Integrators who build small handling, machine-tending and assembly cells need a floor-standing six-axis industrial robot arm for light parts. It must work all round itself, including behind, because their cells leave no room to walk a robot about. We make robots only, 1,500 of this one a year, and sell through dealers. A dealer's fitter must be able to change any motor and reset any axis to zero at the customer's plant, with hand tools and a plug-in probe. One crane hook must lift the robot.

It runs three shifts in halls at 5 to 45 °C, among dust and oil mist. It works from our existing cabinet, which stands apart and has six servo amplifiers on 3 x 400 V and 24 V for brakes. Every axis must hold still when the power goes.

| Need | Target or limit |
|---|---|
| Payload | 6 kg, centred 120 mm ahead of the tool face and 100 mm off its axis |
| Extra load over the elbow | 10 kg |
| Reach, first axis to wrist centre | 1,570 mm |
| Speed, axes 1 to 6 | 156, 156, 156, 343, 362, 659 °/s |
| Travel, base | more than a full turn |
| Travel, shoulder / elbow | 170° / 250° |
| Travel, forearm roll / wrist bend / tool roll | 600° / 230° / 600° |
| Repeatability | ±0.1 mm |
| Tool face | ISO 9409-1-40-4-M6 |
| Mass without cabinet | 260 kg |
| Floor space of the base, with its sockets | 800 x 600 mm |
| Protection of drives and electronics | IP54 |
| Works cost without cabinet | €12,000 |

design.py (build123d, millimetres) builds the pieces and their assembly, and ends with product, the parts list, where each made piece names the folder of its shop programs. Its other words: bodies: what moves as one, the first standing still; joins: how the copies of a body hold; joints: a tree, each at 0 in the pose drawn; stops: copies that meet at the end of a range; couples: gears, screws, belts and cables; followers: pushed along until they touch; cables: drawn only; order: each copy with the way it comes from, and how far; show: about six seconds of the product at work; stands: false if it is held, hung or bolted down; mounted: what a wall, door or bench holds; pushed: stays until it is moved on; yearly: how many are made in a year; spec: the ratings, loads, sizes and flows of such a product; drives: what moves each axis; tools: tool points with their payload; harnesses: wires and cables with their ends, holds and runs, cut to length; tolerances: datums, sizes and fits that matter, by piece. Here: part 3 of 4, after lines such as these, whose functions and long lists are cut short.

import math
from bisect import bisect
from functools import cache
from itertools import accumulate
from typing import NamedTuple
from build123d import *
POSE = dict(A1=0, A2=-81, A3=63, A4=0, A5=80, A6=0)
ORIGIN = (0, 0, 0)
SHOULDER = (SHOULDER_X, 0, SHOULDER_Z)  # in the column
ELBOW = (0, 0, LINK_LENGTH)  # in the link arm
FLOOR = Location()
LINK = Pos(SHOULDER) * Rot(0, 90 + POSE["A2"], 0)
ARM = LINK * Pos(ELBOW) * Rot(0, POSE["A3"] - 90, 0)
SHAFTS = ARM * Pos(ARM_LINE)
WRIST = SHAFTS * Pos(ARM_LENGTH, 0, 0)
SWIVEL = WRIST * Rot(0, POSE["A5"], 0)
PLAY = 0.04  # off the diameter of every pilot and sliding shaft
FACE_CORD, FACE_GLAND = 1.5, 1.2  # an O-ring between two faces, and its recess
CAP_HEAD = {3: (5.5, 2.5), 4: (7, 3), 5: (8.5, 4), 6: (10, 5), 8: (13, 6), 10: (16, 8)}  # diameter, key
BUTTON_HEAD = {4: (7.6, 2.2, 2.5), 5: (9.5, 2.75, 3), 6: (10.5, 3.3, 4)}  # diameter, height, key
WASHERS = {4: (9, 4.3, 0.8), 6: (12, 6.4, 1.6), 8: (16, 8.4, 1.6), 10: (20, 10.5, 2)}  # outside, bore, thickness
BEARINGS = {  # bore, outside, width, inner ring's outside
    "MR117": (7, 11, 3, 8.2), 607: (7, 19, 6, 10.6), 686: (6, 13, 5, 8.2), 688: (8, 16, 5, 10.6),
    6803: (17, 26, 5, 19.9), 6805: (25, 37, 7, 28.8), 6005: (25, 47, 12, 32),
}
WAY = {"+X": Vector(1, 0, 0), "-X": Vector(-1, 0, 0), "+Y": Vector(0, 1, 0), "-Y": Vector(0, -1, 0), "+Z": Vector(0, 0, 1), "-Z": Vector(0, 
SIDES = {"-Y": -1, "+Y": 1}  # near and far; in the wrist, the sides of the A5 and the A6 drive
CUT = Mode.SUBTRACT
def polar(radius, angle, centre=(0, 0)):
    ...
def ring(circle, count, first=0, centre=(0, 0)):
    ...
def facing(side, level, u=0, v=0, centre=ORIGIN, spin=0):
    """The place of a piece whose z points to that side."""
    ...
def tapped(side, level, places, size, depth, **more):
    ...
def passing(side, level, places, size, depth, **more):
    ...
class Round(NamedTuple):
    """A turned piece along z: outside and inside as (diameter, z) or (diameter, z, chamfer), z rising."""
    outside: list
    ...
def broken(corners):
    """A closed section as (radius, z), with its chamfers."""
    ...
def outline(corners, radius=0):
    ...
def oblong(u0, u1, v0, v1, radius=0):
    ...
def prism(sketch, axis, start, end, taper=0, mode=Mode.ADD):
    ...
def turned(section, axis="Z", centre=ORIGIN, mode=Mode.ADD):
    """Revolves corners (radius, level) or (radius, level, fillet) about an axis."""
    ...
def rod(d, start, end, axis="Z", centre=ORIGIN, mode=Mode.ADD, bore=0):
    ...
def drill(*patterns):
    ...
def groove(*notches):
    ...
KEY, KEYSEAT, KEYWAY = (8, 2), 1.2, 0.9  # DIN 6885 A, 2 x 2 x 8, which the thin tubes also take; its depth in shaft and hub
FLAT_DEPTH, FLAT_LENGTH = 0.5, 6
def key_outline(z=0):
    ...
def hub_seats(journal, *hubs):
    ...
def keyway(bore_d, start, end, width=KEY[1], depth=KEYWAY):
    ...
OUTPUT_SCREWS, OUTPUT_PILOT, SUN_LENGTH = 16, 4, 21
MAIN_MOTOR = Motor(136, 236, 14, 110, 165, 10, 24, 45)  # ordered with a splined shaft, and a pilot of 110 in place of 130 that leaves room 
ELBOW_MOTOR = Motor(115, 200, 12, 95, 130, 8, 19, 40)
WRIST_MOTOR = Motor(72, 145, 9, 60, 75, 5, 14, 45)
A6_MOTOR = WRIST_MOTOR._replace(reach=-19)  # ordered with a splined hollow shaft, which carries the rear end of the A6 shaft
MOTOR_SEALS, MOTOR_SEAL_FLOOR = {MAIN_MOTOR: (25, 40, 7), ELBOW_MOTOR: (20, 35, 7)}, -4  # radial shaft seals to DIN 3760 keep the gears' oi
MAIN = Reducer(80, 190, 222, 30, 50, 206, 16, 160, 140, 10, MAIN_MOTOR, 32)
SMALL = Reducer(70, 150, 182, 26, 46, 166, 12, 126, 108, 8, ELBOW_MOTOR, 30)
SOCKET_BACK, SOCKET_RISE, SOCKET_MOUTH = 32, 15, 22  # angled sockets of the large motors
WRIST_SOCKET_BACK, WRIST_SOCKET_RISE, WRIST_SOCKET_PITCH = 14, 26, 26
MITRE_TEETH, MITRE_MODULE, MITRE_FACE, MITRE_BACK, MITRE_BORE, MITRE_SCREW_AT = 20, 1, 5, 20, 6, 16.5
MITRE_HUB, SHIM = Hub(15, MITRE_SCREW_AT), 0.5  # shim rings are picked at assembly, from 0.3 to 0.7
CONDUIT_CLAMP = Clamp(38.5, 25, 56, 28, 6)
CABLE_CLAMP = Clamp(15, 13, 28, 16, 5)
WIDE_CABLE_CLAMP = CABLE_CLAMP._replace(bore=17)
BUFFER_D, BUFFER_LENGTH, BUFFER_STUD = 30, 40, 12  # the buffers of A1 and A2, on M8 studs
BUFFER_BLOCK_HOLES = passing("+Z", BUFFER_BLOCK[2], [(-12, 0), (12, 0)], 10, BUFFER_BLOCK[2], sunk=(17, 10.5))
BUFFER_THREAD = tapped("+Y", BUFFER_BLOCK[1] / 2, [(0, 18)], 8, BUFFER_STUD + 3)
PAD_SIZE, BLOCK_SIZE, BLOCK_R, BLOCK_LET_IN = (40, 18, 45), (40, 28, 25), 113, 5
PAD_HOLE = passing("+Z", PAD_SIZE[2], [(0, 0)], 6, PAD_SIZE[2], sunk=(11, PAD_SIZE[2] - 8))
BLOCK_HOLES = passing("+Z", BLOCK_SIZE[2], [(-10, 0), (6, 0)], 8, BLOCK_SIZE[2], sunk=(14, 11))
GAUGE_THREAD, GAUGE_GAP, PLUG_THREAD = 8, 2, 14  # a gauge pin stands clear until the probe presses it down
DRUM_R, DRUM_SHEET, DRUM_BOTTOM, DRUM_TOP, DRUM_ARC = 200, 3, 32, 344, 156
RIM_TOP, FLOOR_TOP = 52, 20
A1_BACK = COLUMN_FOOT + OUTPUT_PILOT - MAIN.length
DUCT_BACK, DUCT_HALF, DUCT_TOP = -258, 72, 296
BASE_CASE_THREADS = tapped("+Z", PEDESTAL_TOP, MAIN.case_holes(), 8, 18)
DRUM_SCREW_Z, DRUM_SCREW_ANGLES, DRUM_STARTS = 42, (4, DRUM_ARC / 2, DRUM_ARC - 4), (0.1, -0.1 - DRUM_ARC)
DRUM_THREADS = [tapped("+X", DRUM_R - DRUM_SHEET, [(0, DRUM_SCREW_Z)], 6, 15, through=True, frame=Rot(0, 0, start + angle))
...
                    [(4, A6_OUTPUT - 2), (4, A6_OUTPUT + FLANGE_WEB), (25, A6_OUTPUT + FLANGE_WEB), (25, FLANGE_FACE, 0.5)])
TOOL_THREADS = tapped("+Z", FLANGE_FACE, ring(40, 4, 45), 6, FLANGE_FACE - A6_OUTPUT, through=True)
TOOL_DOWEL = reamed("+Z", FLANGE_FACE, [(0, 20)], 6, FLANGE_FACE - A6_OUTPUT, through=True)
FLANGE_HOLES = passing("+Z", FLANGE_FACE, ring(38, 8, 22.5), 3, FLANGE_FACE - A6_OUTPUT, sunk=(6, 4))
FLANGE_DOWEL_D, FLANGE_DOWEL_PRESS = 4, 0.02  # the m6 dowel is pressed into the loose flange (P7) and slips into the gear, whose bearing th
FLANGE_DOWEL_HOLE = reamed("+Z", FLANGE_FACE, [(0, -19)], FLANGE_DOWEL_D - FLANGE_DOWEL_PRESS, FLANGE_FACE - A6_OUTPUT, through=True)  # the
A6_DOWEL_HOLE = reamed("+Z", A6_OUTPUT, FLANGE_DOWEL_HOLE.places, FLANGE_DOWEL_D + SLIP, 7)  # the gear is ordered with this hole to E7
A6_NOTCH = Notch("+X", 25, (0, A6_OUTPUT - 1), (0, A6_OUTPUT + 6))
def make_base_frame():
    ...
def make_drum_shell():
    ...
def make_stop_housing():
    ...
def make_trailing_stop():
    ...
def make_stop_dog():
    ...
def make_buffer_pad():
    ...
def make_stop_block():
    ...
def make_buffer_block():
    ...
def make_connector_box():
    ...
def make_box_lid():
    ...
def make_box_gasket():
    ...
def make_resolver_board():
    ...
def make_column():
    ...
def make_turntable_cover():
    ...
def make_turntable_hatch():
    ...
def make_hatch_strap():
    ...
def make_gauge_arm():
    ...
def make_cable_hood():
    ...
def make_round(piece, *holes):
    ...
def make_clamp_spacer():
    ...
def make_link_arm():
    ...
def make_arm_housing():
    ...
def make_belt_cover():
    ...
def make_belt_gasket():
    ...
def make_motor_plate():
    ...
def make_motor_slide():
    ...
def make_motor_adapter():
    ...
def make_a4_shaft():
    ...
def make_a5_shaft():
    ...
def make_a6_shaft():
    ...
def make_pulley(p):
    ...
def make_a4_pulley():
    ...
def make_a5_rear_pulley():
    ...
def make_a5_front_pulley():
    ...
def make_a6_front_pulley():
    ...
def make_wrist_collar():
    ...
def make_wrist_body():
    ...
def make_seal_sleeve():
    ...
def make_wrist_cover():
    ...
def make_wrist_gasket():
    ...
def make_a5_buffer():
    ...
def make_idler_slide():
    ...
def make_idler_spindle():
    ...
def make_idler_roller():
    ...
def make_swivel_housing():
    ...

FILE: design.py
TRUNNION_HOLES = passing("+Z", TRUNNION_TOP, CHEEK_SCREWS["+Y"], 4, TRUNNION_FLANGE[1])


def make_trunnion():
    return make_round(TRUNNION, TRUNNION_HOLES)


def bearing_spacer(stock=0):
    """stock: left on track and bore for grinding."""
    return Round([(SPACER_D + 2 * stock, z, 0.3 + stock) for z in SPACER_ENDS], [(SPACER_BORE - 2 * stock, z) for z in SPACER_ENDS])


def make_bearing_spacer():
    return make_round(bearing_spacer())


def make_cross_shaft():
    with BuildPart() as shaft:
        turned(CROSS_SHAFT.section())
        hub_seats(MITRE_BORE, MITRE_HUB)
        hub_seats(WRIST_PULLEY.bore, PULLEY_HUB)
        drill(CROSS_SHAFT_THREAD)
    return shaft.part


def make_tool_flange():
    with BuildPart() as flange:
        turned(TOOL_FLANGE.section())
        drill(TOOL_THREADS, TOOL_DOWEL, FLANGE_HOLES, FLANGE_DOWEL_HOLE)
        groove(A6_NOTCH)
    return flange.part


def make_a6_gauge_holder():
    with BuildPart() as holder:
        prism(oblong(*A6_HOLDER), "Z", A6_FRONT, A6_HOLDER_TOP)
        rod(A6_HOLDER_BORE, A6_FRONT, A6_HOLDER_TOP, mode=CUT)
        drill(A6_HOLDER_HOLES, A6_GAUGE_THREAD)
    return holder.part


# ---------------------------------------------------------------- bought: servomotors (flange face at z = 0, shaft toward +z)
def spline(d, play=0):
    """The section of a splined motor shaft"""
    return outline([polar(d / 2 + play - 1.2 * (k % 4 > 1), 7.5 * k) for k in range(48)])


def motor_bore(m):
    return min(m.circle - 2 * m.screw - 8, m.side - 14)


def motor_sockets(m):
    """Mouths of the power and the resolver socket, and the way that their plugs come out."""
    if m.small:
        return [Vector(s * WRIST_SOCKET_PITCH / 2, -m.side / 2 - WRIST_SOCKET_RISE, -m.length + WRIST_SOCKET_BACK + SOCKET_MOUTH) for s in (1, -1)], WAY["+Z"]
    return [Vector(m.side / 2 + SOCKET_RISE, -SOCKET_MOUTH, SOCKET_BACK - m.length), Vector(-8, -SOCKET_MOUTH, -m.length - SOCKET_RISE)], WAY["-Y"]


def make_motor_housing(m):
    half = m.side / 2
    with BuildPart() as housing:
        for start, end, slim in ((0, 0.14, 0), (0.14, 0.62, 1.5), (0.62, 0.815, 0), (0.815, 0.82, 1), (0.82, 1, 0)):
            prism(oblong(slim - half, half - slim, slim - half, half - slim, m.screw), "Z", -start * m.length, -end * m.length)
        chamfer(housing.faces().sort_by(Axis.Z)[0].edges(), 2)
        relief = m.circle / math.sqrt(8) - m.screw
        for angle in range(0, 360, 90):
            prism(Rot(0, 0, angle) * oblong(relief, m.side, relief, m.side, m.screw), "Z", -m.flange, -m.length, mode=CUT)
        turned(Round([(m.pilot - PLAY, 0), (m.pilot - PLAY, 3.5 if m is MAIN_MOTOR else 3, 0.3)]).section())
        mouths, out = motor_sockets(m)
        size = 19 if m.small else 26
        for mouth, stem in zip(mouths, [WAY["+Y"]] * 2 if m.small else [WAY["-X"], WAY["+Z"]]):
            add(Solid.make_cylinder(size / 2, SOCKET_MOUTH + size / 2, Plane(mouth, z_dir=-out)))
            rise = WRIST_SOCKET_RISE if m.small else SOCKET_RISE
            add(Solid.make_cylinder(size / 2 - 1.5, rise + 1, Plane(mouth - out * SOCKET_MOUTH, z_dir=stem)))
        rod(motor_bore(m), -0.12 * m.length, -0.8 * m.length, mode=CUT)
        rod(2.6 * m.shaft, -0.85 * m.length, -0.97 * m.length, mode=CUT)
        rod(m.shaft + 1 + PLAY, 4, -0.9 * m.length, mode=CUT)
        if m in MOTOR_SEALS:
            rod(MOTOR_SEALS[m][1], 4, MOTOR_SEAL_FLOOR, mode=CUT)
        drill(passing("+Z", 0, m.holes(), m.screw, m.flange))
    return housing.part


def make_motor_rotor(m):
    with BuildPart() as rotor:
        rod(m.shaft + 1, -0.95 * m.length, 3)
        rod(0.6 * motor_bore(m), -0.2 * m.length, -0.56 * m.length)
        if m.reach < 0:
            socket = A6_SPLINE._replace(tip=A6_SPLINE.tip + PLAY / 2, backlash=0)
            add(rod(2 * socket.tip, m.reach, 3, mode=Mode.PRIVATE) - prism(QUARTER * socket.gaps(), "Z", m.reach, 3, mode=Mode.PRIVATE), mode=CUT)
        elif m.small:
            rod(m.shaft, 0, m.reach)
            prism(oblong(0, 9, PLAY / 2 - 2.5, 2.5 - PLAY / 2), "Z", m.reach - 24, m.reach - 2)  # key to DIN 6885, 5 x 5
        else:
            prism(spline(m.shaft), "Z", 0, m.reach)
            drill(m.end_thread())
    return rotor.part


def make_motor_stator(m):
    outer, inner, front, rear, head = motor_bore(m), 0.6 * motor_bore(m) + 1, -0.2 * m.length, -0.56 * m.length, 0.06 * m.length
    return make_round(Round([(outer - 6, rear - head, 3), (outer - 6, rear), (outer, rear), (outer, front), (outer - 6, front), (outer - 6, front + head, 3)],
                            [(inner, rear - head, 3), (inner, front + head, 3)]))


def make_ring(outer, inner, start, end):
    with BuildPart() as part:
        rod(outer, start, end, bore=inner)
    return part.part


def make_motor_brake(m):
    return make_ring(0.85 * motor_bore(m), m.shaft + 1.5, -0.8 * m.length, -0.66 * m.length)


def make_motor_resolver(m):
    return make_ring(2.6 * m.shaft, m.shaft + 1.5, -0.94 * m.length, -0.85 * m.length)


# ---------------------------------------------------------------- bought: cycloidal reducers (back at z = 0, output toward +z)
ECCENTRIC, DISC_LEVELS = 1.2, (4, 12)


def crank_places(r):
    return ring(0.55 * r.output, 3)


def post_places(r):
    return ring(0.72 * r.output, 3, 60)


def make_reducer_case(r):
    mid, end, body = r.length / 2, r.length - 8, r.body - 3 * PLAY
    o_ring = [(body, r.seat - 7.7), (r.body - 4, r.seat - 7.7), (r.body - 4, r.seat - 4.3), (body, r.seat - 4.3)]
    return make_round(Round([(body, 0, 1), *o_ring, (body, r.seat), (r.flange, r.seat, 0.5), (r.flange, r.top, 0.5), (body, r.top), (body, end, 1)],
                            [(r.body - 10, 0), (r.body - 10, mid - 13), (r.output + 4, mid - 13), (r.output + 4, mid + 13), (r.body - 10, mid + 13), (r.body - 10, end)]),
                      passing("+Z", r.top, r.case_holes(), 8, r.top - r.seat))


def output_threads(r):
    return tapped("+Z", r.length, r.output_holes(), r.output_screw, 2 * r.output_screw + 1.5)


def make_reducer_carrier(r):
    mid = r.length / 2
    with BuildPart() as carrier:
        rod(r.output - PLAY, 2, mid - 12.1)
        turned(Round([(r.output - PLAY, mid + 12.1), (r.output - PLAY, r.length, 0.5)]).section())
        for place in post_places(r):
            rod(0.16 * r.output, 2, mid + 13, centre=(*place, 0))
        for place in crank_places(r):
            rod(0.1 * r.output, mid - 22, mid + 22, centre=(*place, 0), mode=CUT)
        rod(r.motor.shaft + 12, 0, r.length, mode=CUT)
        drill(output_threads(r))
    return carrier.part


def make_cycloid_disc(r):
    with BuildPart() as disc:
        with BuildSketch(Plane.XY.offset(DISC_LEVELS[0])):
            with Locations((0, ECCENTRIC)):
                Circle(r.output / 2 + 0.6)
                Circle(r.motor.shaft / 2 + 2, mode=CUT)
                with Locations(crank_places(r)):
                    Circle(0.1 * r.output, mode=CUT)
                with Locations(post_places(r)):
                    Circle(0.08 * r.output + 2 * ECCENTRIC, mode=CUT)
        extrude(amount=DISC_LEVELS[1] - DISC_LEVELS[0])
    return disc.part


def make_reducer_crank(r):
    with BuildPart() as crank:
        rod(0.1 * r.output, -22, 22)
        rod(0.55 * r.output - r.motor.shaft + 1.6, -3.5, 3.5)
        for s in (1, -1):
            rod(0.2 * r.output, s * DISC_LEVELS[0], s * DISC_LEVELS[1], centre=(0, s * ECCENTRIC, 0))
    return crank.part


def make_input_pinion(r):
    """Drawn from the motor's face: a splined sleeve, and the sun of the spur stage, bored for its screw."""
    m, shoulder = r.motor, r.pinion_tip - SUN_LENGTH
    with BuildPart() as pinion:
        turned(Round([(m.shaft + 10, 6, 1), (m.shaft + 10, shoulder, 0.5), (m.shaft - 2, shoulder), (m.shaft - 2, r.pinion_tip, 1)]).section())
        prism(spline(m.shaft, PLAY / 2), "Z", 0, m.reach, mode=CUT)
        drill(passing("+Z", r.pinion_tip, [(0, 0)], m.end_thread().d, r.pinion_tip - m.reach))
    return pinion.part


def make_main_bearing(r):
    return make_ring(r.body - 10, r.output, 13, 21)


def make_lip_seal(r):
    back, front = r.length - 13, r.length - 8
    return make_round(Round([(r.body - 10, back), (r.body - 10, front)], [(r.output + 2, back), (r.output - 2.2, back + 2), (r.output + 0.4, front)]))


O_RINGS = {  # bore, cord
    "Main": (MAIN.body - 4, 2.5), "Elbow": (SMALL.body - 4, 2.5), "Main motor": (MAIN_MOTOR.pilot, FACE_CORD), "Elbow motor": (ELBOW_MOTOR.pilot, FACE_CORD),
    "Column": (COLUMN_GLAND.d - 2 * FACE_CORD, FACE_CORD), "Link": (LINK_GLANDS[0].d - 2 * FACE_CORD, FACE_CORD),
}


def make_o_ring(kind):
    inside, cord = O_RINGS[kind]
    with BuildPart() as o_ring:
        Torus((inside + cord) / 2, cord / 2)
    return o_ring.part


# ---------------------------------------------------------------- bought: strain-wave units with crossed-roller bearings
def raceway(d, z):
    return [(d, z - 1.5), (d + 3, z), (d, z + 1.5)]


A4_OUTPUT_THREADS = tapped("+Z", A4_OUTPUT, WRIST_OUTPUT_HOLES.places, 5, 12)
A5_OUTPUT_THREADS = tapped("-Z", -A5_OUTPUT, SWIVEL_HOLES.places, 4, 9)
A6_OUTPUT_THREADS = tapped("+Z", A6_OUTPUT, FLANGE_HOLES.places, 3, 8)


def make_a4_gear_case():
    back, (seat, top) = A4_HUB[1] + 2, A4_FLANGE
    return make_round(Round([(72, back, 1), (72, seat), (A4_FLANGE_D - PLAY, seat, 0.5), (A4_FLANGE_D - PLAY, top, 0.5)],
                            [(32, back), (32, back + 4), (54, back + 4), (54, seat + 2), (A4_OUTPUT_D, seat + 2), *raceway(A4_OUTPUT_D, seat + 8), (A4_OUTPUT_D, top)]),
                      passing("+Z", top, COLLAR_THREADS.places, 4, top - seat))


def make_a4_gear_output():
    cup, hub, d = A4_HUB[1] + 7, A4_FLANGE[0] + 2.5, A4_OUTPUT_D - PLAY
    return make_round(Round([(53.8, cup), (53.8, hub), (d, hub), *raceway(d, A4_FLANGE[0] + 8), (d, A4_OUTPUT, 0.5)], [(52, cup), (52, hub + 6), (23, hub + 6), (23, A4_OUTPUT)]), A4_OUTPUT_THREADS)


def make_a4_wave_generator():
    start, end = A4_HUB
    with BuildPart() as generator:
        turned(Round([(36, start, 0.5), (36, end + 1.9), (32 - PLAY, end + 1.9), (32 - PLAY, end + 6.1), (51.8, end + 6.1), (51.8, end + 16)],
                     [(25 + PLAY, start, 0.5), (25 + PLAY, end), (21, end), (21, end + 16)]).section())
        keyway(25, start, end)
    return generator.part


def make_a5_gear_case():
    front, back = 3 - A5_OUTPUT, CHEEK_TOP - 4
    return make_round(Round([(A5_BORE - PLAY, front, 0.5), (A5_BORE - PLAY, POCKET_FLOOR), (A5_FLANGE[0], POCKET_FLOOR), (A5_FLANGE[0], CHEEK_TOP, 0.3)],
                            [(A5_OUTPUT_D, front), *raceway(A5_OUTPUT_D, front + 4), (A5_OUTPUT_D, front + 9), (45.2, front + 9), (45.2, back), (10.4, back), (10.4, CHEEK_TOP, 0.5)]),
                      passing("+Z", CHEEK_TOP, CHEEK_SCREWS["-Y"], 4, A5_FLANGE[1]))


def make_a5_gear_output():
    face, d, cup = -A5_OUTPUT, A5_OUTPUT_D - PLAY, CHEEK_TOP - 4.5
    return make_round(Round([(d, face, 0.3), *raceway(d, face + 7), (d, face + 12.5), (45, face + 12.5), (45, cup)], [(0, face), (0, face + 14), (43.4, face + 14), (43.4, cup)]), A5_OUTPUT_THREADS)


def make_a5_wave_generator():
    cam = CHEEK_TOP - 4.1
    with BuildPart() as generator:
        turned(Round([(43.2, cam - 8), (43.2, cam), (10.4 - PLAY, cam), (10.4 - PLAY, CHEEK_TOP), (8, CHEEK_TOP), (8, CROSS_SHAFT_END, 0.3)]).section())
        hub_seats(WRIST_PULLEY.bore, PULLEY_HUB)
        drill(CROSS_SHAFT_THREAD)
    return generator.part


def make_a6_gear_case():
    tail, pilot, d, hub = MITRE_BACK + 3, A6_SEAT.floor + 2, A6_SEAT.d - PLAY, A6_FRONT - 13
    return make_round(Round([(23, tail, 0.5), (23, pilot), (d, pilot, 0.5), (d, SWIVEL_NOSE), (A6_GEAR_D, SWIVEL_NOSE), (A6_GEAR_D, A6_FRONT, 0.3)],
                            [(9, tail), (9, SWIVEL_NOSE - 1), (53, SWIVEL_NOSE - 1), (53, hub), (A6_OUTPUT_D, hub), *raceway(A6_OUTPUT_D, A6_FRONT - 6), (A6_OUTPUT_D, A6_FRONT)]),
                      passing("+Z", A6_FRONT, SWIVEL_THREADS.places, 3, A6_FRONT - SWIVEL_NOSE))


def make_a6_gear_output():
    cup, hub, d = SWIVEL_NOSE, A6_FRONT - 13.5, A6_OUTPUT_D - PLAY
    return make_round(Round([(52.8, cup), (52.8, hub), (d, hub), *raceway(d, A6_FRONT - 6), (d, A6_OUTPUT, 0.5)],
                            [(51, cup), (51, hub - 1.5), (0, hub - 1.5), (0, A6_OUTPUT - 3), (9, A6_OUTPUT - 3), (9, A6_OUTPUT)]),
                      A6_OUTPUT_THREADS, A6_DOWEL_HOLE)


def make_a6_wave_generator():
    cam, shoulder, collar = SWIVEL_NOSE - 0.9, MITRE_BACK + SHIM, MITRE_BACK + 2.9
    with BuildPart() as generator:
        turned(Round([(MITRE_BORE, 8, 0.3), (MITRE_BORE, shoulder), (12, shoulder), (12, collar), (9 - PLAY, collar), (9 - PLAY, cam), (50.8, cam), (50.8, cam + 8)]).section())
        hub_seats(MITRE_BORE, MITRE_HUB)
    return generator.part


MITRE_THREAD = tapped("+Y", 8, [(0, MITRE_SCREW_AT)], 4, 8 - MITRE_BORE / 2, through=True)


def make_mitre_gear():
    """The cone's apex is the origin."""
    pitch = MITRE_MODULE * MITRE_TEETH / 2
    toe = 1 - MITRE_FACE / (pitch * math.sqrt(2))
    flank = [(-1.35, 0.9), (-0.7, 0.88), (0, 0.73), (0.5, 0.55), (1, 0.3)]  # height over the pitch cone, half thickness

    def on_cone(height, scale=1):
        return (pitch + height / math.sqrt(2)) * scale, (pitch - height / math.sqrt(2)) * scale

    with BuildPart() as gear:
        turned([(MITRE_BORE / 2, 8), (4.9, 8), on_cone(-1.25, toe + 0.01), on_cone(-1.25, 0.99), (8, 12), (8, MITRE_BACK), (MITRE_BORE / 2, MITRE_BACK)])
        both = [*flank, *[(h, -t) for h, t in flank[::-1]]]
        tooth = Solid.make_loft([Wire.make_polygon([(on_cone(h, k)[0], t * k, on_cone(h, k)[1]) for h, t in both]) for k in (1, toe)], True)
        add([Rot(0, 0, 360 * k / MITRE_TEETH) * tooth for k in range(MITRE_TEETH)])
        keyway(MITRE_BORE, 8, MITRE_BACK)
        drill(MITRE_THREAD)
    return gear.part


def make_motor_belt():
    with BuildPart() as belt:
        with BuildSketch():
            SlotCenterToCenter(MOTOR_PITCH, 2 * (MOTOR_PULLEY.radius + BELT_BACK))
            SlotCenterToCenter(MOTOR_PITCH, 2 * MOTOR_PULLEY.radius, mode=CUT)
        extrude(amount=MOTOR_BELT_WIDTH / 2, both=True)
    return belt.part


def make_wrist_belt(idler):
    """From a pulley on the arm's line with a quarter twist to two idlers, and with another to a pulley on the A5 line."""
    x, y = idler
    s, (ex, ey, ez) = math.copysign(1, y), (WAY["+X"], WAY["+Y"], WAY["+Z"])

    def cut_through(centre, wide, thick):
        return Face(Wire.make_polygon([centre + wide * (a * BELT_WIDTH / 2) + thick * (b * BELT_BACK / 2) for a, b in ((-1, -1), (1, -1), (1, 1), (-1, 1))]))

    def twisted(start, end, wide, thick, sense):
        turns = [(k / 8, sense * math.pi / 4 * (1 - math.cos(math.pi * k / 8))) for k in range(9)]
        loft([cut_through(start + (end - start) * t, wide * math.cos(a) + thick * math.sin(a), thick * math.cos(a) - wide * math.sin(a)) for t, a in turns])

    with BuildPart() as belt:
        revolve(cut_through(Vector(x - IDLER_R, 0, BELT_R), ex, ez), Axis(ORIGIN, ex * s), 180)
        for up in (1, -1):
            arrives, leaves = Vector(x - IDLER_R, y, up * BELT_R), Vector(x, s * BELT_PLANE, up * BELT_R)
            twisted(Vector(x - IDLER_R, 0, up * BELT_R), arrives, ex, ez, -up)
            revolve(cut_through(arrives, ez, ex), Axis((x, y, 0), ez * -s), 90)
            twisted(leaves, Vector(0, s * BELT_PLANE, up * BELT_R), ez, ey, up * s)
        revolve(cut_through(Vector(0, s * BELT_PLANE, BELT_R), ey, ez), Axis.Y, 180)
    return belt.part


# ---------------------------------------------------------------- bought: small parts
def hexagon(across_flats):
    return outline(ring(across_flats / math.cos(math.pi / 6), 6))

@cache
def make_cap_screw(size, length):
    head, key = CAP_HEAD[size]
    with BuildPart() as screw:
        turned(Round([(size, -length, min(0.12 * size, 0.6)), (size, 0), (head, 0), (head, size, size / 10)]).section())
        prism(hexagon(key), "Z", 0.45 * size, size, mode=CUT)
    return screw.part


@cache
def make_button_screw(size, length):
    head, height, key = BUTTON_HEAD[size]
    with BuildPart() as screw:
        turned(Round([(size, -length, 0.6), (size, 0), (head, 0), (head, 0.15 * height), (0.9 * head, 0.4 * height), (0.5 * head, height)]).section())
        prism(hexagon(key), "Z", 0.4 * height, height, mode=CUT)
    return screw.part


@cache
def make_set_screw(size, length):
    with BuildPart() as screw:
        turned(Round([(size, -length, 0.12 * size), (size, 0)]).section())
        prism(hexagon(size / 2), "Z", -0.39 * length, 0, mode=CUT)
    return screw.part


def make_nut(size, across_flats, height, insert=0):
    with BuildPart() as nut:
        extrude(hexagon(across_flats), height)
        rod(across_flats - 0.5, 0, height + insert)
        rod(size, 0, height + insert, mode=CUT)
    return nut.part


def make_inner_ring(number):
    inside, _, width, ring_d = BEARINGS[number]
    return make_ring(ring_d, inside, 0, width)


def make_outer_ring(number):
    _, outside, width, ring_d = BEARINGS[number]
    land = outside - (ring_d - BEARINGS[number][0])
    return make_round(Round([(outside, 0), (outside, width)], [(land, 0), (land, 0.3), (ring_d + 0.1, 0.3), (ring_d + 0.1, width - 0.3), (land, width - 0.3), (land, width)]))


def make_bearing_boot():
    """Its lips hold the outer ring; it is drawn into the tube's bore."""
    (_, seat, width, _), lip, outside = BEARINGS["MR117"], 0.7, A5_SHAFT.inside[0][0] + 0.2
    return make_round(Round([(outside, -lip, 0.4), (outside, width + lip, 0.4)], [(seat - 1, -lip), (seat - 1, 0), (seat, 0), (seat, width), (seat - 1, width), (seat - 1, width + lip)]))


def make_washer(size):
    outside, inside, thick = WASHERS[size]
    return make_ring(outside, inside, 0, thick)


def make_dowel(d, length):
    return make_round(Round([(d, 0, d / 10), (d, length, d / 10)]))


def make_key():
    with BuildPart() as key:
        extrude(key_outline(), KEY[1])
    return key.part


def make_shaft_seal(shaft, outside, width):
    """Its rubber coat is drawn into the bore, and its lip into the shaft."""
    return make_round(Round([(outside + 0.2, 0, 0.3), (outside + 0.2, width, 0.3)], [(shaft + 2, 0), (shaft - 0.6, width / 2), (shaft + 1, width)]))


def make_stop_buffer():
    return make_round(Round([(8, -BUFFER_STUD, 0.6), (8, 0), (BUFFER_D, 0, 2), (BUFFER_D, BUFFER_LENGTH, 3)]))


def clamp_threads(c):
    return tapped("-Z", 0, c.holes(), c.screw, c.centre, through=True)


def make_clamp_half(c, threaded=False):
    """Back at z = 0, cable along y."""
    with BuildPart() as clamp:
        prism(oblong(-c.half, c.half, -c.length / 2, c.length / 2, c.screw), "Z", 0, c.centre)
        turned(broken([(0, -c.length / 2), (c.bore + 3, -c.length / 2), (c.bore, 3 - c.length / 2), (c.bore, c.length / 2 - 3), (c.bore + 3, c.length / 2), (0, c.length / 2)]), "Y", (0, 0, c.centre), CUT)
        drill(clamp_threads(c) if threaded else passing("-Z", 0, c.holes(), c.screw, c.centre))
    return clamp.part


def make_gauge_cartridge(reach, height, cap=15):
    with BuildPart() as cartridge:
        turned(Round([(0.4, -reach), (2.4, 1 - reach), (GAUGE_THREAD, 1 - reach, 0.5), (GAUGE_THREAD, 0), (10, 0), (10, height / 2), (cap, height / 2), (cap, height, 1)]).section())
        prism(hexagon(11), "Z", height / 2 - 4, height / 2)
    return cartridge.part


def make_oil_plug():
    with BuildPart() as plug:
        turned(Round([(PLUG_THREAD, -12, 0.6), (PLUG_THREAD, 0), (19, 0), (19, 3)]).section())
        extrude(hexagon(13), 9)
    return plug.part


def make_eyebolt():
    with BuildPart() as eyebolt:
        turned(Round([(8, -13, 0.6), (8, 0), (20, 0), (20, 3), (12, 6)]).section())
        with Locations(facing("+X", 0, 0, 18.5)):
            Torus(14, 4)
    return eyebolt.part


POWER_PINS = -14


def make_power_socket():
    """An angled heavy-duty socket with its locking lever; the contact insert reaches down into the box."""
    with BuildPart() as socket:
        prism(outline([(34, 4), (34, 64), (-24, 72), (-82, 36), (-82, 4)], 7), "Y", -42, 42)
        fillet(socket.faces().filter_by(Axis.Y).edges(), 3)
        prism(oblong(-36, 36, -60, 60, 6), "Z", 0, 5)
        prism(oblong(-24, 12, -28, 28, 5), "Z", POWER_PINS, 0)
        for s in (1, -1):
            prism(outline([(-30, 50), (-44, 56), (-122, 17), (-116, 5), (-36, 34)], 4), "Y", s * 42.5, s * 45)
            rod(12, s * 40, s * 47, "Y", (-42, 0, 44))
        rod(14, -44, 44, "Y", (-113, 0, 13))
        drill(passing("+Z", 5, [(x - POWER_SOCKET_X, y) for x, y in POWER_THREADS.places], 5, 5))
    return socket.part


SOCKET_TAIL = 14


def make_round_socket(hole):
    """A panel socket with its protective cap."""
    with BuildPart() as socket:
        turned(Round([(hole.d, -SOCKET_TAIL, 0.6), (hole.d, 0), (hole.d + 2, 0), (hole.d + 2, 10), (hole.d + 6, 10), (hole.d + 6, 24, 1.5)]).section())
        extrude(hexagon(hole.d + 6), 5)
    return socket.part


def make_blanking_plug():
    with BuildPart() as plug:
        turned(Round([(SPARE_PORTS.d, -BOX_WALL, 0.6), (SPARE_PORTS.d, 0)]).section())
        extrude(hexagon(18), 4)
    return plug.part


FITTING_TAIL = BOX_FLOOR + FITTING_NUT + 1


def make_conduit_fitting():
    with BuildPart() as fitting:
        turned(Round([(FITTING_THREAD, -FITTING_TAIL, 0.6), (FITTING_THREAD, 0), (60, 0), (60, 2)]).section())
        extrude(hexagon(55), 8)
        rod(CONDUIT_CLAMP.bore, -FITTING_TAIL, 8, mode=CUT)
    return fitting.part


def make_sealing_cap():
    """A steel cup with a rubber coat of 0.9, which its bore squeezes by a sixth; drawn as one"""
    d, width = CAP_HOLE.d + 0.3, 6.5
    return make_round(Round([(d, -width, 0.5), (d, 0)], [(43, -width), (43, -1.5), (0, -1.5), (0, 0)]))


# ---------------------------------------------------------------- places
MAIN_PLACES = [facing("+Z", A1_BACK), facing("-Y", A2_BACK, centre=SHOULDER, spin=-90 - POSE["A2"])]
MAIN_CASES = [MAIN_PLACES[0], facing("-Y", A2_BACK, centre=SHOULDER)]
SMALL_CASE, SMALL_PLACE = ARM * facing("-Y", A3_BACK), LINK * facing("-Y", A3_BACK, centre=ELBOW)
MAIN_MOTORS = [facing("-Z", A1_MOTOR_FACE), facing("-Y", A2_MOTOR_FACE, centre=SHOULDER, spin=-90)]
ELBOW_MOTOR_PLACE = ARM * facing("-Y", A3_MOTOR_FACE, spin=90)
WRIST_MOTORS = [SHAFTS * facing("+X", PLATE_BACK - SLIDE, y) for y, _ in MOTOR_PLACES]
ON_SHAFTS, ON_FLANGE = SHAFTS * facing("+X", 0), SWIVEL * facing("+X", 0)
ON_A5, ON_CROSS_SHAFT = WRIST * facing("-Y", 0), SWIVEL * facing("+Y", 0, spin=180 / MITRE_TEETH)
ON_TRUNNION = WRIST * facing("+Y", 0)
OVER, QUARTER = Rot(180, 0, 0), Rot(0, 0, 90)
ON_INNER_SHAFTS = ON_SHAFTS * QUARTER


def up(z):
    return Pos(0, 0, z)


ADAPTER_PLACE = ON_SHAFTS * up(PLATE_BACK) * OVER
MOTOR_SLIDES = [SHAFTS * facing("-X", PLATE_BACK, y) for y, _ in MOTOR_PLACES[:2]]
MOTOR_PULLEYS = [SHAFTS * facing("+X", A4_PULLEY_X + MOTOR_PULLEY.width, MOTOR_PITCH) * OVER, SHAFTS * facing("+X", A5_REAR_PULLEY_X - MOTOR_PULLEY.width, -MOTOR_PITCH)]
SHAFT_PULLEYS = {A4_PULLEY: ON_SHAFTS * up(A4_PULLEY_X), A5_REAR_PULLEY: ON_INNER_SHAFTS * up(A5_REAR_PULLEY_X) * Rot(0, 180, 0) * QUARTER,
                 A5_FRONT_PULLEY: ON_INNER_SHAFTS * up(A5_FRONT_PULLEY_X), A6_FRONT_PULLEY: ON_INNER_SHAFTS * up(A6_FRONT_PULLEY_X)}
SET_SCREWS = [*[place * facing("+Y", WRIST_MOTOR.shaft / 2 + 5, 0, MOTOR_PULLEY.seat().flat) for place in MOTOR_PULLEYS],
              *[place * facing("+Y", p.bore / 2 - FLAT_DEPTH + 5, 0, p.seat().flat) for p, place in SHAFT_PULLEYS.items()],
              *[place * facing("+Y", MITRE_BORE / 2 - FLAT_DEPTH + 5, 0, MITRE_SCREW_AT) for place in (ON_CROSS_SHAFT, ON_FLANGE)]]
KEYS = [*[ON_SHAFTS * hub.key_place(A4_PULLEY.bore) for hub in A4_HUBS], *[ON_INNER_SHAFTS * hub.key_place(A5_REAR_PULLEY.bore) for hub in A5_HUBS],
        ON_INNER_SHAFTS * A6_HUBS[0].key_place(A6_FRONT_PULLEY.bore), ON_CROSS_SHAFT * MITRE_HUB.key_place(MITRE_BORE), ON_CROSS_SHAFT * PULLEY_HUB.key_place(WRIST_PULLEY.bore),
        ON_FLANGE * MITRE_HUB.key_place(MITRE_BORE), ON_A5 * PULLEY_HUB.key_place(WRIST_PULLEY.bore)]
SPINDLES = [WRIST * Pos(idler) * turn for idler, turn in zip(IDLERS, (OVER, FLOOR))]
ROLLERS = [WRIST * Pos(idler) * turn * up(BELT_R) for idler in IDLERS for turn in (FLOOR, OVER)]
IDLER_WASHERS = [spindle * facing("+Y", IDLER_SLIDE_FACES[1], x) for spindle in SPINDLES for x in IDLER_SCREWS]
OUTPUT_WASHERS = [*COLUMN_OUTPUT_HOLES.seats(-COLUMN_OUTPUT_HOLES.sunk[1]), *[LINK * s * OVER for s in LINK_FOOT_HOLES.seats(-LINK_WEB)]]
ELBOW_WASHERS = [LINK * s * OVER for s in LINK_HEAD_HOLES.seats(-LINK_WEB)]
BUFFER_BLOCKS = [facing("-Y", BLOCK_SEAT, *centre, spin=angle) for centre, angle in A2_BLOCKS]
BUFFERS = [*[holes.seats(-STOP_WALL)[0] * OVER for holes in STOP_BUFFER_THREADS], *[block * BUFFER_THREAD.seats()[0] for block in BUFFER_BLOCKS]]
A3_BLOCK = ARM * facing("-Y", A3_BLOCK_SEAT, *polar(BLOCK_R, A3_BLOCK_ANGLE), spin=A3_BLOCK_ANGLE)
PADS = [LINK * flank.seats()[0] for flank in PAD_THREADS]
WRIST_PADS = [WRIST * turn * Rot(0, A5_STOP, 0) * facing("+Z", -WRIST_PAD_SEAT, WRIST_PAD_AT, spin=90) for turn in (FLOOR, OVER)]
CONDUIT_CLAMPS = [facing("+Z", RIM_TOP, *polar(LOOP_R, LOOP_START), spin=LOOP_START), facing("-Y", HOOD_CLAMP_FOOT, *HOOD_CLAMP, spin=HOOD_SLOPE - 90),
                  ARM * facing("-Z", ARM_CLAMP_FOOT, *ARM_CLAMP, spin=-ARM_CLAMP_SKEW - 180)]
# The screws of these two come through the foot half into a tapped cap, and draw the clamp shut from outside
TAPPED_CLAMPS = [facing("-Z", COVER_UNDER - HANGER, -LOOP_R), LINK * facing("+Y", LINK_CLAMP_FOOT, 0, LINK_CLAMP_Z, spin=180)]
CABLE_CLAMPS = [facing("+Y", COLUMN_FAR, *COLUMN_CLAMP, spin=180), ARM * facing("-Z", REAR_CLAMP_FOOT, *REAR_CLAMP, spin=90)]
FITTING = facing("+X", DUCT_BACK, centre=FITTING_SEAT.centre)
BONDS = {"box": BOND_THREAD.seats()[0], "column": COLUMN_BOND_THREAD.seats()[0], "link": LINK * LINK_BOND_THREAD.seats()[0], "arm": ARM * ARM_BOND_THREAD.seats()[0]}
BOARD_PLACE = facing("-X", BOARD_X, 0, BOARD_Z)
POWER_SOCKET = facing("+Z", BOX_TOP, POWER_SOCKET_X)
OIL_PLUGS = [A1_DRAIN.seats()[0], *[way.seats()[0] for way in A2_OIL_WAYS], *[ARM * way.seats()[0] for way in A3_OIL_WAYS], A1_FILLER.seats()[0], A2_DRAIN.seats()[0]]


def at(places, piece, frame=FLOOR):
    return [frame * place * piece for place in places]


def both_halves(places, r):
    return [place * up(r.length / 2) * turn for place in places for turn in (FLOOR, OVER)]


def caps(places, clamp=CONDUIT_CLAMP):
    return [place * up(2 * clamp.centre) * OVER for place in places]


def seats(patterns, height=0):
    return [place for holes in patterns for place in holes.seats(height)]


def in_glands(*glands):
    return [facing(g.side, (g.mouth + g.floor) / 2, centre=g.centre) for g in glands]


if __name__ == "__main__":
    assembly = Compound(children=[
        FLOOR * make_base_frame(),  # Base frame-1
        *at([Rot(0, 0, a) for a in DRUM_STARTS], make_drum_shell()),  # Drum shell
        *at(seats(DRUM_THREADS, DRUM_SHEET), make_button_screw(6, 12)),  # Drum screw
        FLOOR * make_stop_housing(),  # Stop housing-1
        Pos(-STOP_R, 0, DUCT_TOP) * make_trailing_stop(),  # Trailing stop-1
        *at(STOP_HOLES.seats(-STOP_HOLES.sunk[1]), make_cap_screw(8, 50)),  # Stop housing screw
        *at(BASE_DOWEL_HOLES.seats(-20), make_dowel(10, 60)),  # Stop housing dowel
        *at(BUFFERS, make_stop_buffer()),  # Stop buffer
        FLOOR * make_connector_box(),  # Connector box-1
        *at(BOX_THREADS.seats(BOX_FLOOR), make_cap_screw(6, 16)),  # Box screw
        facing("+X", BOX_BACK - (LID_GAP + LID_GASKET) / 2) * make_box_gasket(),  # Box gasket-1
        *at(LID_THREADS.seats(), make_ring(LID_SPACER_D, 5.3, 0, LID_GAP)),  # Lid spacer
        facing("+X", BOX_BACK - LID_GAP - LID_SHEET) * make_box_lid(),  # Box lid-1
        *at(LID_THREADS.seats(LID_GAP + LID_SHEET + 1), make_button_screw(5, 12)),  # Lid screw
        FITTING * make_conduit_fitting(),  # Conduit fitting-1
        FITTING * up(-BOX_FLOOR) * OVER * make_nut(FITTING_THREAD, 60, FITTING_NUT),  # Fitting nut-1
        BOARD_PLACE * make_resolver_board(),  # Resolver board-1
        *at(BOARD_THREADS.seats(BOARD_SIZE[2]), make_cap_screw(3, 8)),  # Board screw
        POWER_SOCKET * make_power_socket(),  # Motor cable socket-1
        *at(POWER_THREADS.seats(5), make_cap_screw(5, 12)),  # Socket screw
        *at(DATA_SOCKET_HOLE.seats(), make_round_socket(DATA_SOCKET_HOLE)),  # Data socket
        *at(PROBE_SOCKET_HOLE.seats(), make_round_socket(PROBE_SOCKET_HOLE)),  # Probe socket
        *at(SPARE_PORTS.seats(), make_blanking_plug()),  # Blanking plug
        *at(EARTH_THREAD.seats(), make_ring(15, 8.4, 0, 1.5)),  # Earth lock washer
        *at(EARTH_THREAD.seats(1.5), make_cap_screw(8, 10)),  # Earth screw
        *at([*BONDS.values(), *LID_THREADS.seats(LID_GAP + LID_SHEET)], make_ring(10, 5.3, 0, 1)),  # Lock washer
        *at([place * up(1) for place in BONDS.values()], make_cap_screw(5, 8)),  # Bonding screw

        *at(MAIN_CASES, make_reducer_case(MAIN)),  # Main reducer case
        *at(MAIN_PLACES, make_reducer_carrier(MAIN)),  # Main reducer carrier
        *at(both_halves(MAIN_PLACES, MAIN), make_cycloid_disc(MAIN)),  # Main reducer disc
        *at([place * Pos(*p, MAIN.length / 2) for place in MAIN_PLACES for p in crank_places(MAIN)], make_reducer_crank(MAIN)),  # Main reducer crank
        *at(both_halves(MAIN_CASES, MAIN), make_main_bearing(MAIN)),  # Main reducer bearing
        *at(MAIN_CASES, make_lip_seal(MAIN)),  # Main reducer seal
        *at(MAIN_MOTORS, make_input_pinion(MAIN)),  # Main reducer pinion
        *at([place * up(MAIN.pinion_tip) for place in MAIN_MOTORS], make_cap_screw(8, 50)),  # Main pinion screw
        *at([place * up(MAIN.seat - 6) for place in MAIN_CASES], make_o_ring("Main")),  # Main O-ring
        *at(in_glands(A1_MOTOR_GLAND, A2_MOTOR_GLAND), make_o_ring("Main motor")),  # Main motor O-ring
        *at(in_glands(A3_MOTOR_GLAND), make_o_ring("Elbow motor"), ARM),  # Elbow motor O-ring
        *at(in_glands(COLUMN_GLAND), make_o_ring("Column")),  # Column O-ring
        *at(in_glands(*LINK_GLANDS), make_o_ring("Link"), LINK),  # Link O-ring
        SMALL_CASE * make_reducer_case(SMALL),  # Elbow reducer case-1
        SMALL_PLACE * make_reducer_carrier(SMALL),  # Elbow reducer carrier-1
        *at(both_halves([SMALL_PLACE], SMALL), make_cycloid_disc(SMALL)),  # Elbow reducer disc
        *at([Pos(*p, SMALL.length / 2) for p in crank_places(SMALL)], make_reducer_crank(SMALL), SMALL_PLACE),  # Elbow reducer crank
        *at(both_halves([SMALL_CASE], SMALL), make_main_bearing(SMALL)),  # Elbow reducer bearing
        SMALL_CASE * make_lip_seal(SMALL),  # Elbow reducer seal-1
        ELBOW_MOTOR_PLACE * make_input_pinion(SMALL),  # Elbow reducer pinion-1
        ELBOW_MOTOR_PLACE * up(SMALL.pinion_tip) * make_cap_screw(6, 45),  # Elbow pinion screw-1
        SMALL_CASE * up(SMALL.seat - 6) * make_o_ring("Elbow"),  # Elbow O-ring-1
        *at([*seats([BASE_CASE_THREADS, A2_CASE_THREADS], MAIN.top - MAIN.seat), *[ARM * s for s in A3_CASE_THREADS.seats(SMALL.top - SMALL.seat)]], make_cap_screw(8, 35)),  # Case screw
        *at(OUTPUT_WASHERS, make_washer(10)),  # Output washer
        *at([place * up(WASHERS[10][2]) for place in OUTPUT_WASHERS], make_cap_screw(10, 40)),  # Output screw
        *at(ELBOW_WASHERS, make_washer(8)),  # Elbow washer
        *at([place * up(WASHERS[8][2]) for place in ELBOW_WASHERS], make_cap_screw(8, 40)),  # Elbow output screw

        *at(MAIN_MOTORS, make_motor_housing(MAIN_MOTOR)),  # Main motor housing
        *at(MAIN_MOTORS, make_motor_stator(MAIN_MOTOR)),  # Main motor stator
        *at(MAIN_MOTORS, make_motor_rotor(MAIN_MOTOR)),  # Main motor rotor
        *at(MAIN_MOTORS, make_motor_brake(MAIN_MOTOR)),  # Main motor brake
        *at(MAIN_MOTORS, make_motor_resolver(MAIN_MOTOR)),  # Main motor resolver
        *at([place * up(MOTOR_SEAL_FLOOR) for place in MAIN_MOTORS], make_shaft_seal(*MOTOR_SEALS[MAIN_MOTOR])),  # Main motor seal
        *at(seats([A1_MOTOR_THREADS, A2_MOTOR_THREADS], MAIN_MOTOR.flange), make_cap_screw(10, 30)),  # Main motor screw
        ELBOW_MOTOR_PLACE * make_motor_housing(ELBOW_MOTOR),  # Elbow motor housing-1
        ELBOW_MOTOR_PLACE * make_motor_stator(ELBOW_MOTOR),  # Elbow motor stator-1
        ELBOW_MOTOR_PLACE * make_motor_rotor(ELBOW_MOTOR),  # Elbow motor rotor-1
        ELBOW_MOTOR_PLACE * make_motor_brake(ELBOW_MOTOR),  # Elbow motor brake-1
        ELBOW_MOTOR_PLACE * make_motor_resolver(ELBOW_MOTOR),  # Elbow motor resolver-1
        ELBOW_MOTOR_PLACE * up(MOTOR_SEAL_FLOOR) * make_shaft_seal(*MOTOR_SEALS[ELBOW_MOTOR]),  # Elbow motor seal-1
        *at(A3_MOTOR_THREADS.seats(ELBOW_MOTOR.flange), make_cap_screw(8, 25), ARM),  # Elbow motor screw
        *at(WRIST_MOTORS[:2], make_motor_housing(WRIST_MOTOR)),  # Wrist motor housing
        *at(WRIST_MOTORS[:2], make_motor_stator(WRIST_MOTOR)),  # Wrist motor stator
        *at(WRIST_MOTORS[:2], make_motor_rotor(WRIST_MOTOR)),  # Wrist motor rotor
        *at(WRIST_MOTORS[:2], make_motor_brake(WRIST_MOTOR)),  # Wrist motor brake
        *at(WRIST_MOTORS[:2], make_motor_resolver(WRIST_MOTOR)),  # Wrist motor resolver
        *at([slide * s for slide in MOTOR_SLIDES for s in SLIDE_THREADS.seats(WRIST_MOTOR.flange)], make_cap_screw(5, 16)),  # Wrist motor screw
        WRIST_MOTORS[2] * make_motor_housing(A6_MOTOR),  # A6 motor housing-1
        WRIST_MOTORS[2] * make_motor_stator(A6_MOTOR),  # A6 motor stator-1
        WRIST_MOTORS[2] * make_motor_rotor(A6_MOTOR),  # A6 motor rotor-1
        WRIST_MOTORS[2] * make_motor_brake(A6_MOTOR),  # A6 motor brake-1
        WRIST_MOTORS[2] * make_motor_resolver(A6_MOTOR),  # A6 motor resolver-1
        *at(PLATE_MOTOR_THREADS.seats(A6_MOTOR.flange + ADAPTER), make_cap_screw(5, 30), SHAFTS),  # Adapter screw

        FLOOR * make_column(),  # Column-1
        FLOOR * make_turntable_cover(),  # Turntable cover-1
        *at(COVER_THREADS.seats(COVER_SHEET)[2:], make_button_screw(6, 12)),  # Turntable screw
        up(COVER_UNDER - STRAP_SHEET) * make_hatch_strap(),  # Hatch strap-1
        FLOOR * make_turntable_hatch(),  # Turntable hatch-1
        *at(seats([SEAM_HOLES, HATCH_HOLES]), make_button_screw(5, 8)),  # Hatch screw
        FLOOR * make_gauge_arm(),  # Gauge arm-1
        *at(COLUMN_DOWEL_HOLES.seats(-13), make_dowel(6, 24)),  # Gauge arm dowel
        *at(COVER_THREADS.seats(COVER_SHEET + GAUGE_ARM)[:2], make_cap_screw(6, 20)),  # Gauge arm screw
        Pos(DOG_HOLE.centre) * make_stop_dog(),  # Stop dog-1
        FLOOR * make_cable_hood(),  # Cable hood-1
        *at(HOOD_HOLES.seats(HOOD_SHEET), make_button_screw(5, 12)),  # Hood screw
        *at([s * OVER for s in HOOD_HOLES.seats(-COVER_SHEET)], make_nut(5, 8, 4.7, 1.5)),  # Hood nut
        *at(BUFFER_BLOCKS, make_buffer_block()),  # Buffer block
        *at([block * s for block in BUFFER_BLOCKS for s in BUFFER_BLOCK_HOLES.seats(-BUFFER_BLOCK_HOLES.sunk[1])], make_cap_screw(10, 40)),  # Buffer block screw
        A3_BLOCK * make_stop_block(),  # Stop block-1
        *at(BLOCK_HOLES.seats(-BLOCK_HOLES.sunk[1]), make_cap_screw(8, 30), A3_BLOCK),  # Stop block screw
        *at(PADS, make_buffer_pad()),  # Buffer pad
        *at([pad * PAD_HOLE.seats(-PAD_HOLE.sunk[1])[0] for pad in PADS], make_cap_screw(6, 20)),  # Buffer pad screw
        *at(OIL_PLUGS, make_oil_plug()),  # Oil plug
        *at(A1_GAUGE_THREAD.seats(), make_gauge_cartridge(COVER_UNDER - STOP_HOUSING_TOP - GAUGE_GAP, 29)),  # Long gauge cartridge

        *at([*A2_GAUGE_THREAD.seats(), ARM * A3_GAUGE_THREAD.seats()[0]], make_gauge_cartridge(CHEEK + LUG_GAP - GAUGE_GAP, 16)),  # Gauge cartridge
        *at([ON_SHAFTS * A4_GAUGE_THREAD.seats()[0], WRIST * A5_GAUGE_THREAD.seats()[0] * QUARTER, ON_FLANGE * A6_GAUGE_THREAD.seats()[0]], make_gauge_cartridge(POCKET_FLOOR - FORK_HALF, 12, 12)),  # Short gauge cartridge
        *at([*CONDUIT_CLAMPS, *TAPPED_CLAMPS], make_clamp_half(CONDUIT_CLAMP)),  # Conduit clamp
        *at(caps(CONDUIT_CLAMPS), make_clamp_half(CONDUIT_CLAMP)),  # Conduit clamp cap
        *at([place * Pos(*p, 2 * CONDUIT_CLAMP.centre) for place in CONDUIT_CLAMPS for p in CONDUIT_CLAMP.holes()], make_cap_screw(6, 60)),  # Conduit clamp screw
        *at(caps(TAPPED_CLAMPS), make_clamp_half(CONDUIT_CLAMP, True)),  # Tapped clamp cap
        *at(COVER_HOLES.seats(-COVER_SHEET - HANGER)[-2:], make_clamp_spacer()),  # Clamp spacer
        *at(COVER_HOLES.seats()[-2:], make_cap_screw(6, 90)),  # Hanger screw
        *at(LINK_CLAMP_HOLES.seats(-LINK_CLAMP_HOLES.sunk[1]), make_cap_screw(6, 55), LINK),  # Link clamp screw
        *at([CABLE_CLAMPS[0], *caps(CABLE_CLAMPS[:1], CABLE_CLAMP)], make_clamp_half(CABLE_CLAMP)),  # Cable clamp
        *at([CABLE_CLAMPS[1], *caps(CABLE_CLAMPS[1:], CABLE_CLAMP)], make_clamp_half(WIDE_CABLE_CLAMP)),  # Wide cable clamp
        *at([place * Pos(*p, 2 * CABLE_CLAMP.centre) for place in CABLE_CLAMPS for p in CABLE_CLAMP.holes()], make_cap_screw(5, 35)),  # Cable clamp screw

        LINK * make_link_arm(),  # Link arm-1
        ARM * make_arm_housing(),  # Arm housing-1
        *at(EYE_THREAD.seats(), make_eyebolt(), ARM),  # Eyebolt
        SHAFTS * make_motor_plate(),  # Motor plate-1
        *at(PLATE_HOLES.seats(), make_cap_screw(6, 25), SHAFTS),  # Motor plate screw
        *at(ARM_DOWEL_HOLES.seats(-13), make_dowel(6, 24), ARM),  # Motor plate dowel
        *at(MOTOR_SLIDES, make_motor_slide()),  # Motor slide
        *at(PLATE_SLIDE_THREADS.seats(SLIDE), make_washer(6), SHAFTS),  # Slide washer
        *at(PLATE_SLIDE_THREADS.seats(SLIDE + WASHERS[6][2]), make_cap_screw(6, 20), SHAFTS),  # Slide screw
        ARM * up(WINDOW_FACE) * make_belt_gasket(),  # Belt gasket-1
        ARM * up(WINDOW_FACE + GASKET) * make_belt_cover(),  # Belt cover-1
        *at(BELT_COVER_THREADS.seats(GASKET + BELT_COVER_SHEET), make_button_screw(4, 12), ARM),  # Belt cover screw
        ADAPTER_PLACE * make_motor_adapter(),  # Motor adapter-1
        *at(MOTOR_PULLEYS, make_pulley(MOTOR_PULLEY)),  # Motor pulley
        *at([Pos(MOTOR_PITCH / 2, 0, A4_PULLEY_X + MOTOR_PULLEY.width / 2), Pos(-MOTOR_PITCH / 2, 0, A5_REAR_PULLEY_X - MOTOR_PULLEY.width / 2)], make_motor_belt(), ON_SHAFTS),  # Motor belt
        SHAFT_PULLEYS[A4_PULLEY] * make_a4_pulley(),  # A4 pulley-1
        SHAFT_PULLEYS[A5_REAR_PULLEY] * make_a5_rear_pulley(),  # A5 rear pulley-1
        SHAFT_PULLEYS[A5_FRONT_PULLEY] * make_a5_front_pulley(),  # A5 front pulley-1
        SHAFT_PULLEYS[A6_FRONT_PULLEY] * make_a6_front_pulley(),  # A6 front pulley-1
        *at(SET_SCREWS, make_set_screw(4, 5)),  # Set screw
        ON_SHAFTS * make_a4_shaft(),  # A4 shaft-1
        ON_INNER_SHAFTS * make_a5_shaft(),  # A5 shaft-1
        ON_INNER_SHAFTS * make_a6_shaft(),  # A6 shaft-1
        ON_SHAFTS * up(STEADY_X) * OVER * make_inner_ring("MR117"),  # Bearing MR117 inner-1
        ON_SHAFTS * up(STEADY_X) * OVER * make_outer_ring("MR117"),  # Bearing MR117 outer-1
        ON_SHAFTS * up(STEADY_X) * OVER * make_bearing_boot(),  # Bearing boot-1
        ON_SHAFTS * up(BULKHEAD[0]) * make_inner_ring(6005),  # Bearing 6005 inner-1
        ON_SHAFTS * up(BULKHEAD[0]) * make_outer_ring(6005),  # Bearing 6005 outer-1
        *at([up(REAR_BEARING_X), up(A4_OUTPUT)], make_inner_ring(6803), ON_SHAFTS),  # Bearing 6803 inner
        *at([up(REAR_BEARING_X), up(A4_OUTPUT)], make_outer_ring(6803), ON_SHAFTS),  # Bearing 6803 outer
        ON_SHAFTS * up(A6_BEARING_X) * make_inner_ring(607),  # Bearing 607 inner-1
        ON_SHAFTS * up(A6_BEARING_X) * make_outer_ring(607),  # Bearing 607 outer-1

        ON_SHAFTS * make_wrist_collar(),  # Wrist collar-1
        *at(COLLAR_HOLES.seats(), make_cap_screw(5, 90), ON_SHAFTS),  # Collar screw
        *at(NOSE_DOWEL_HOLE.seats(-6), make_dowel(4, 12), ARM),  # Collar dowel
        ON_SHAFTS * up(COLLAR_END - SEALS["A4"][2]) * make_shaft_seal(*SEALS["A4"]),  # A4 seal-1
        ON_SHAFTS * make_a4_gear_case(),  # A4 gear case-1
        ON_SHAFTS * make_a4_gear_output(),  # A4 gear output-1
        ON_SHAFTS * make_a4_wave_generator(),  # A4 wave generator-1
        *at(COLLAR_THREADS.seats(A4_FLANGE[1] - A4_FLANGE[0]), make_cap_screw(4, 20), ON_SHAFTS),  # A4 case screw
        WRIST * make_wrist_body(),  # Wrist body-1
        WRIST * facing("+X", 0) * make_seal_sleeve(),  # Seal sleeve-1
        *at([s * OVER for s in WRIST_OUTPUT_HOLES.seats(-WRIST_OUTPUT_HOLES.depth)], make_cap_screw(5, 25), WRIST),  # A4 output screw
        *at(CAP_HOLE.seats(), make_sealing_cap(), WRIST),  # Sealing cap
        *at(WRIST_PADS, make_a5_buffer()),  # A5 buffer
        *at(SPINDLES, make_idler_spindle()),  # Idler spindle
        *at(SPINDLES, make_idler_slide()),  # Idler slide
        *at(IDLER_WASHERS, make_washer(4)),  # Idler washer
        *at([place * up(WASHERS[4][2]) for place in IDLER_WASHERS], make_cap_screw(4, 20)),  # Idler screw
        *at(ROLLERS, make_idler_roller()),  # Idler roller
        *at([place * up(-2.5) for place in ROLLERS], make_inner_ring(686)),  # Bearing 686 inner
        *at([place * up(-2.5) for place in ROLLERS], make_outer_ring(686)),  # Bearing 686 outer
        WRIST * make_wrist_belt(IDLERS[0]),  # A5 belt-1
        WRIST * make_wrist_belt(IDLERS[1]),  # A6 belt-1
        *at([facing(side, s * WRIST_HALF) for side, s in SIDES.items()], make_wrist_gasket(), WRIST),  # Wrist gasket
        *at([facing(side, s * (WRIST_HALF + GASKET)) for side, s in SIDES.items()], make_wrist_cover(), WRIST),  # Wrist cover
        *at(seats(SIDE_COVER_THREADS, GASKET + SIDE_COVER_RIM), make_cap_screw(3, 10), WRIST),  # Wrist cover screw
        ON_A5 * make_a5_gear_case(),  # A5 gear case-1
        SWIVEL * facing("-Y", 0) * make_a5_gear_output(),  # A5 gear output-1
        ON_A5 * make_a5_wave_generator(),  # A5 wave generator-1
        *at(CHEEK_THREADS[0].seats(A5_FLANGE[1]), make_cap_screw(4, 20), WRIST),  # A5 case screw
        *at(CHEEK_THREADS[1].seats(TRUNNION_FLANGE[1]), make_cap_screw(4, 16), WRIST),  # Trunnion screw
        *at([place * up(CHEEK_TOP + WRIST_PULLEY.length) * OVER for place in (ON_A5, ON_CROSS_SHAFT)], make_pulley(WRIST_PULLEY)),  # Wrist pulley
        *at([place * up(WASHER_SEAT) for place in (ON_A5, ON_CROSS_SHAFT)], make_ring(12, 4.3, 0, 1)),  # Pulley washer
        *at([place * up(WASHER_SEAT + 1) for place in (ON_A5, ON_CROSS_SHAFT)], make_button_screw(4, 8)),  # Pulley screw
        SWIVEL * make_swivel_housing(),  # Swivel housing-1
        *at([s * OVER for s in SWIVEL_HOLES.seats(-SWIVEL_HOLES.depth)], make_cap_screw(4, 12), SWIVEL),  # A5 output screw
        ON_TRUNNION * make_trunnion(),  # Trunnion-1
        ON_TRUNNION * up(TRUNNION_TIP) * make_inner_ring(6805),  # Bearing 6805 inner-1
        ON_TRUNNION * up(TRUNNION_TIP) * make_outer_ring(6805),  # Bearing 6805 outer-1
        *at([up(TRUNNION_TIP), up(CHEEK_TOP - 5)], make_inner_ring(688), ON_TRUNNION),  # Bearing 688 inner
        *at([up(TRUNNION_TIP), up(CHEEK_TOP - 5)], make_outer_ring(688), ON_TRUNNION),  # Bearing 688 outer
        ON_CROSS_SHAFT * make_cross_shaft(),  # Cross shaft-1
        ON_TRUNNION * make_bearing_spacer(),  # Bearing spacer-1
        ON_TRUNNION * up(A5_SEAL_AT) * make_shaft_seal(*SEALS["A5"]),  # A5 seal-1
        ON_TRUNNION * up(CROSS_SEAL_AT) * make_shaft_seal(*SEALS["Cross shaft"]),  # Cross shaft seal-1
        *at(seats(GREASE_THREADS), make_set_screw(6, 8), SWIVEL),  # Grease plug
        *at(KEYS, make_key()),  # Key
        *at([place * up(MITRE_BACK) for place in (ON_CROSS_SHAFT, ON_FLANGE)], make_ring(12, MITRE_BORE + 0.1, 0, SHIM)),  # Gear shim
        ON_SHAFTS * up(A6_FRONT_PULLEY_X - SHIM) * make_ring(10, 7.1, 0, SHIM),  # Pulley shim-1
        *at([ON_CROSS_SHAFT, ON_FLANGE], make_mitre_gear()),  # Mitre gear
        ON_FLANGE * make_a6_gear_case(),  # A6 gear case-1
        ON_FLANGE * make_a6_gear_output(),  # A6 gear output-1
        ON_FLANGE * make_a6_wave_generator(),  # A6 wave generator-1
        *at(SWIVEL_THREADS.seats(A6_FRONT - SWIVEL_NOSE)[1:7], make_cap_screw(3, 35), SWIVEL),  # A6 case screw
        ON_FLANGE * make_a6_gauge_holder(),  # A6 gauge holder-1
        *at(A6_HOLDER_HOLES.seats(-A6_HOLDER_HOLES.sunk[1]), make_cap_screw(3, 40), ON_FLANGE),  # A6 gauge screw
        ON_FLANGE * make_tool_flange(),  # Tool flange-1
        *at(FLANGE_HOLES.seats(-FLANGE_HOLES.sunk[1]), make_cap_screw(3, 16), ON_FLANGE),  # Tool flange screw
        *at(FLANGE_DOWEL_HOLE.seats(-FLANGE_DOWEL_HOLE.depth - 6), make_dowel(FLANGE_DOWEL_D, 12), ON_FLANGE),  # Flange dowel
    ])


# ---------------------------------------------------------------- the product
def point(frame, *where):
    return [round(v, 3) for v in (frame * Pos(*where or ORIGIN)).position]


def heading(frame, way):
    return [round(v, 6) for v in (frame * Pos(WAY.get(way, way) if isinstance(way, str) else way)).position - frame.position]


def copies(name, last=1, first=1):
    return [f"{name}-{k}" for k in range(first, last + 1)]


def batch(name, size, k):
    """The k-th set of so many copies."""
    return copies(name, size * k, size * (k - 1) + 1)


PAINT, BLACK, STEEL, BRIGHT = "#c8c8c6 paint", "#1c1c1e paint", "steel", "aluminium"
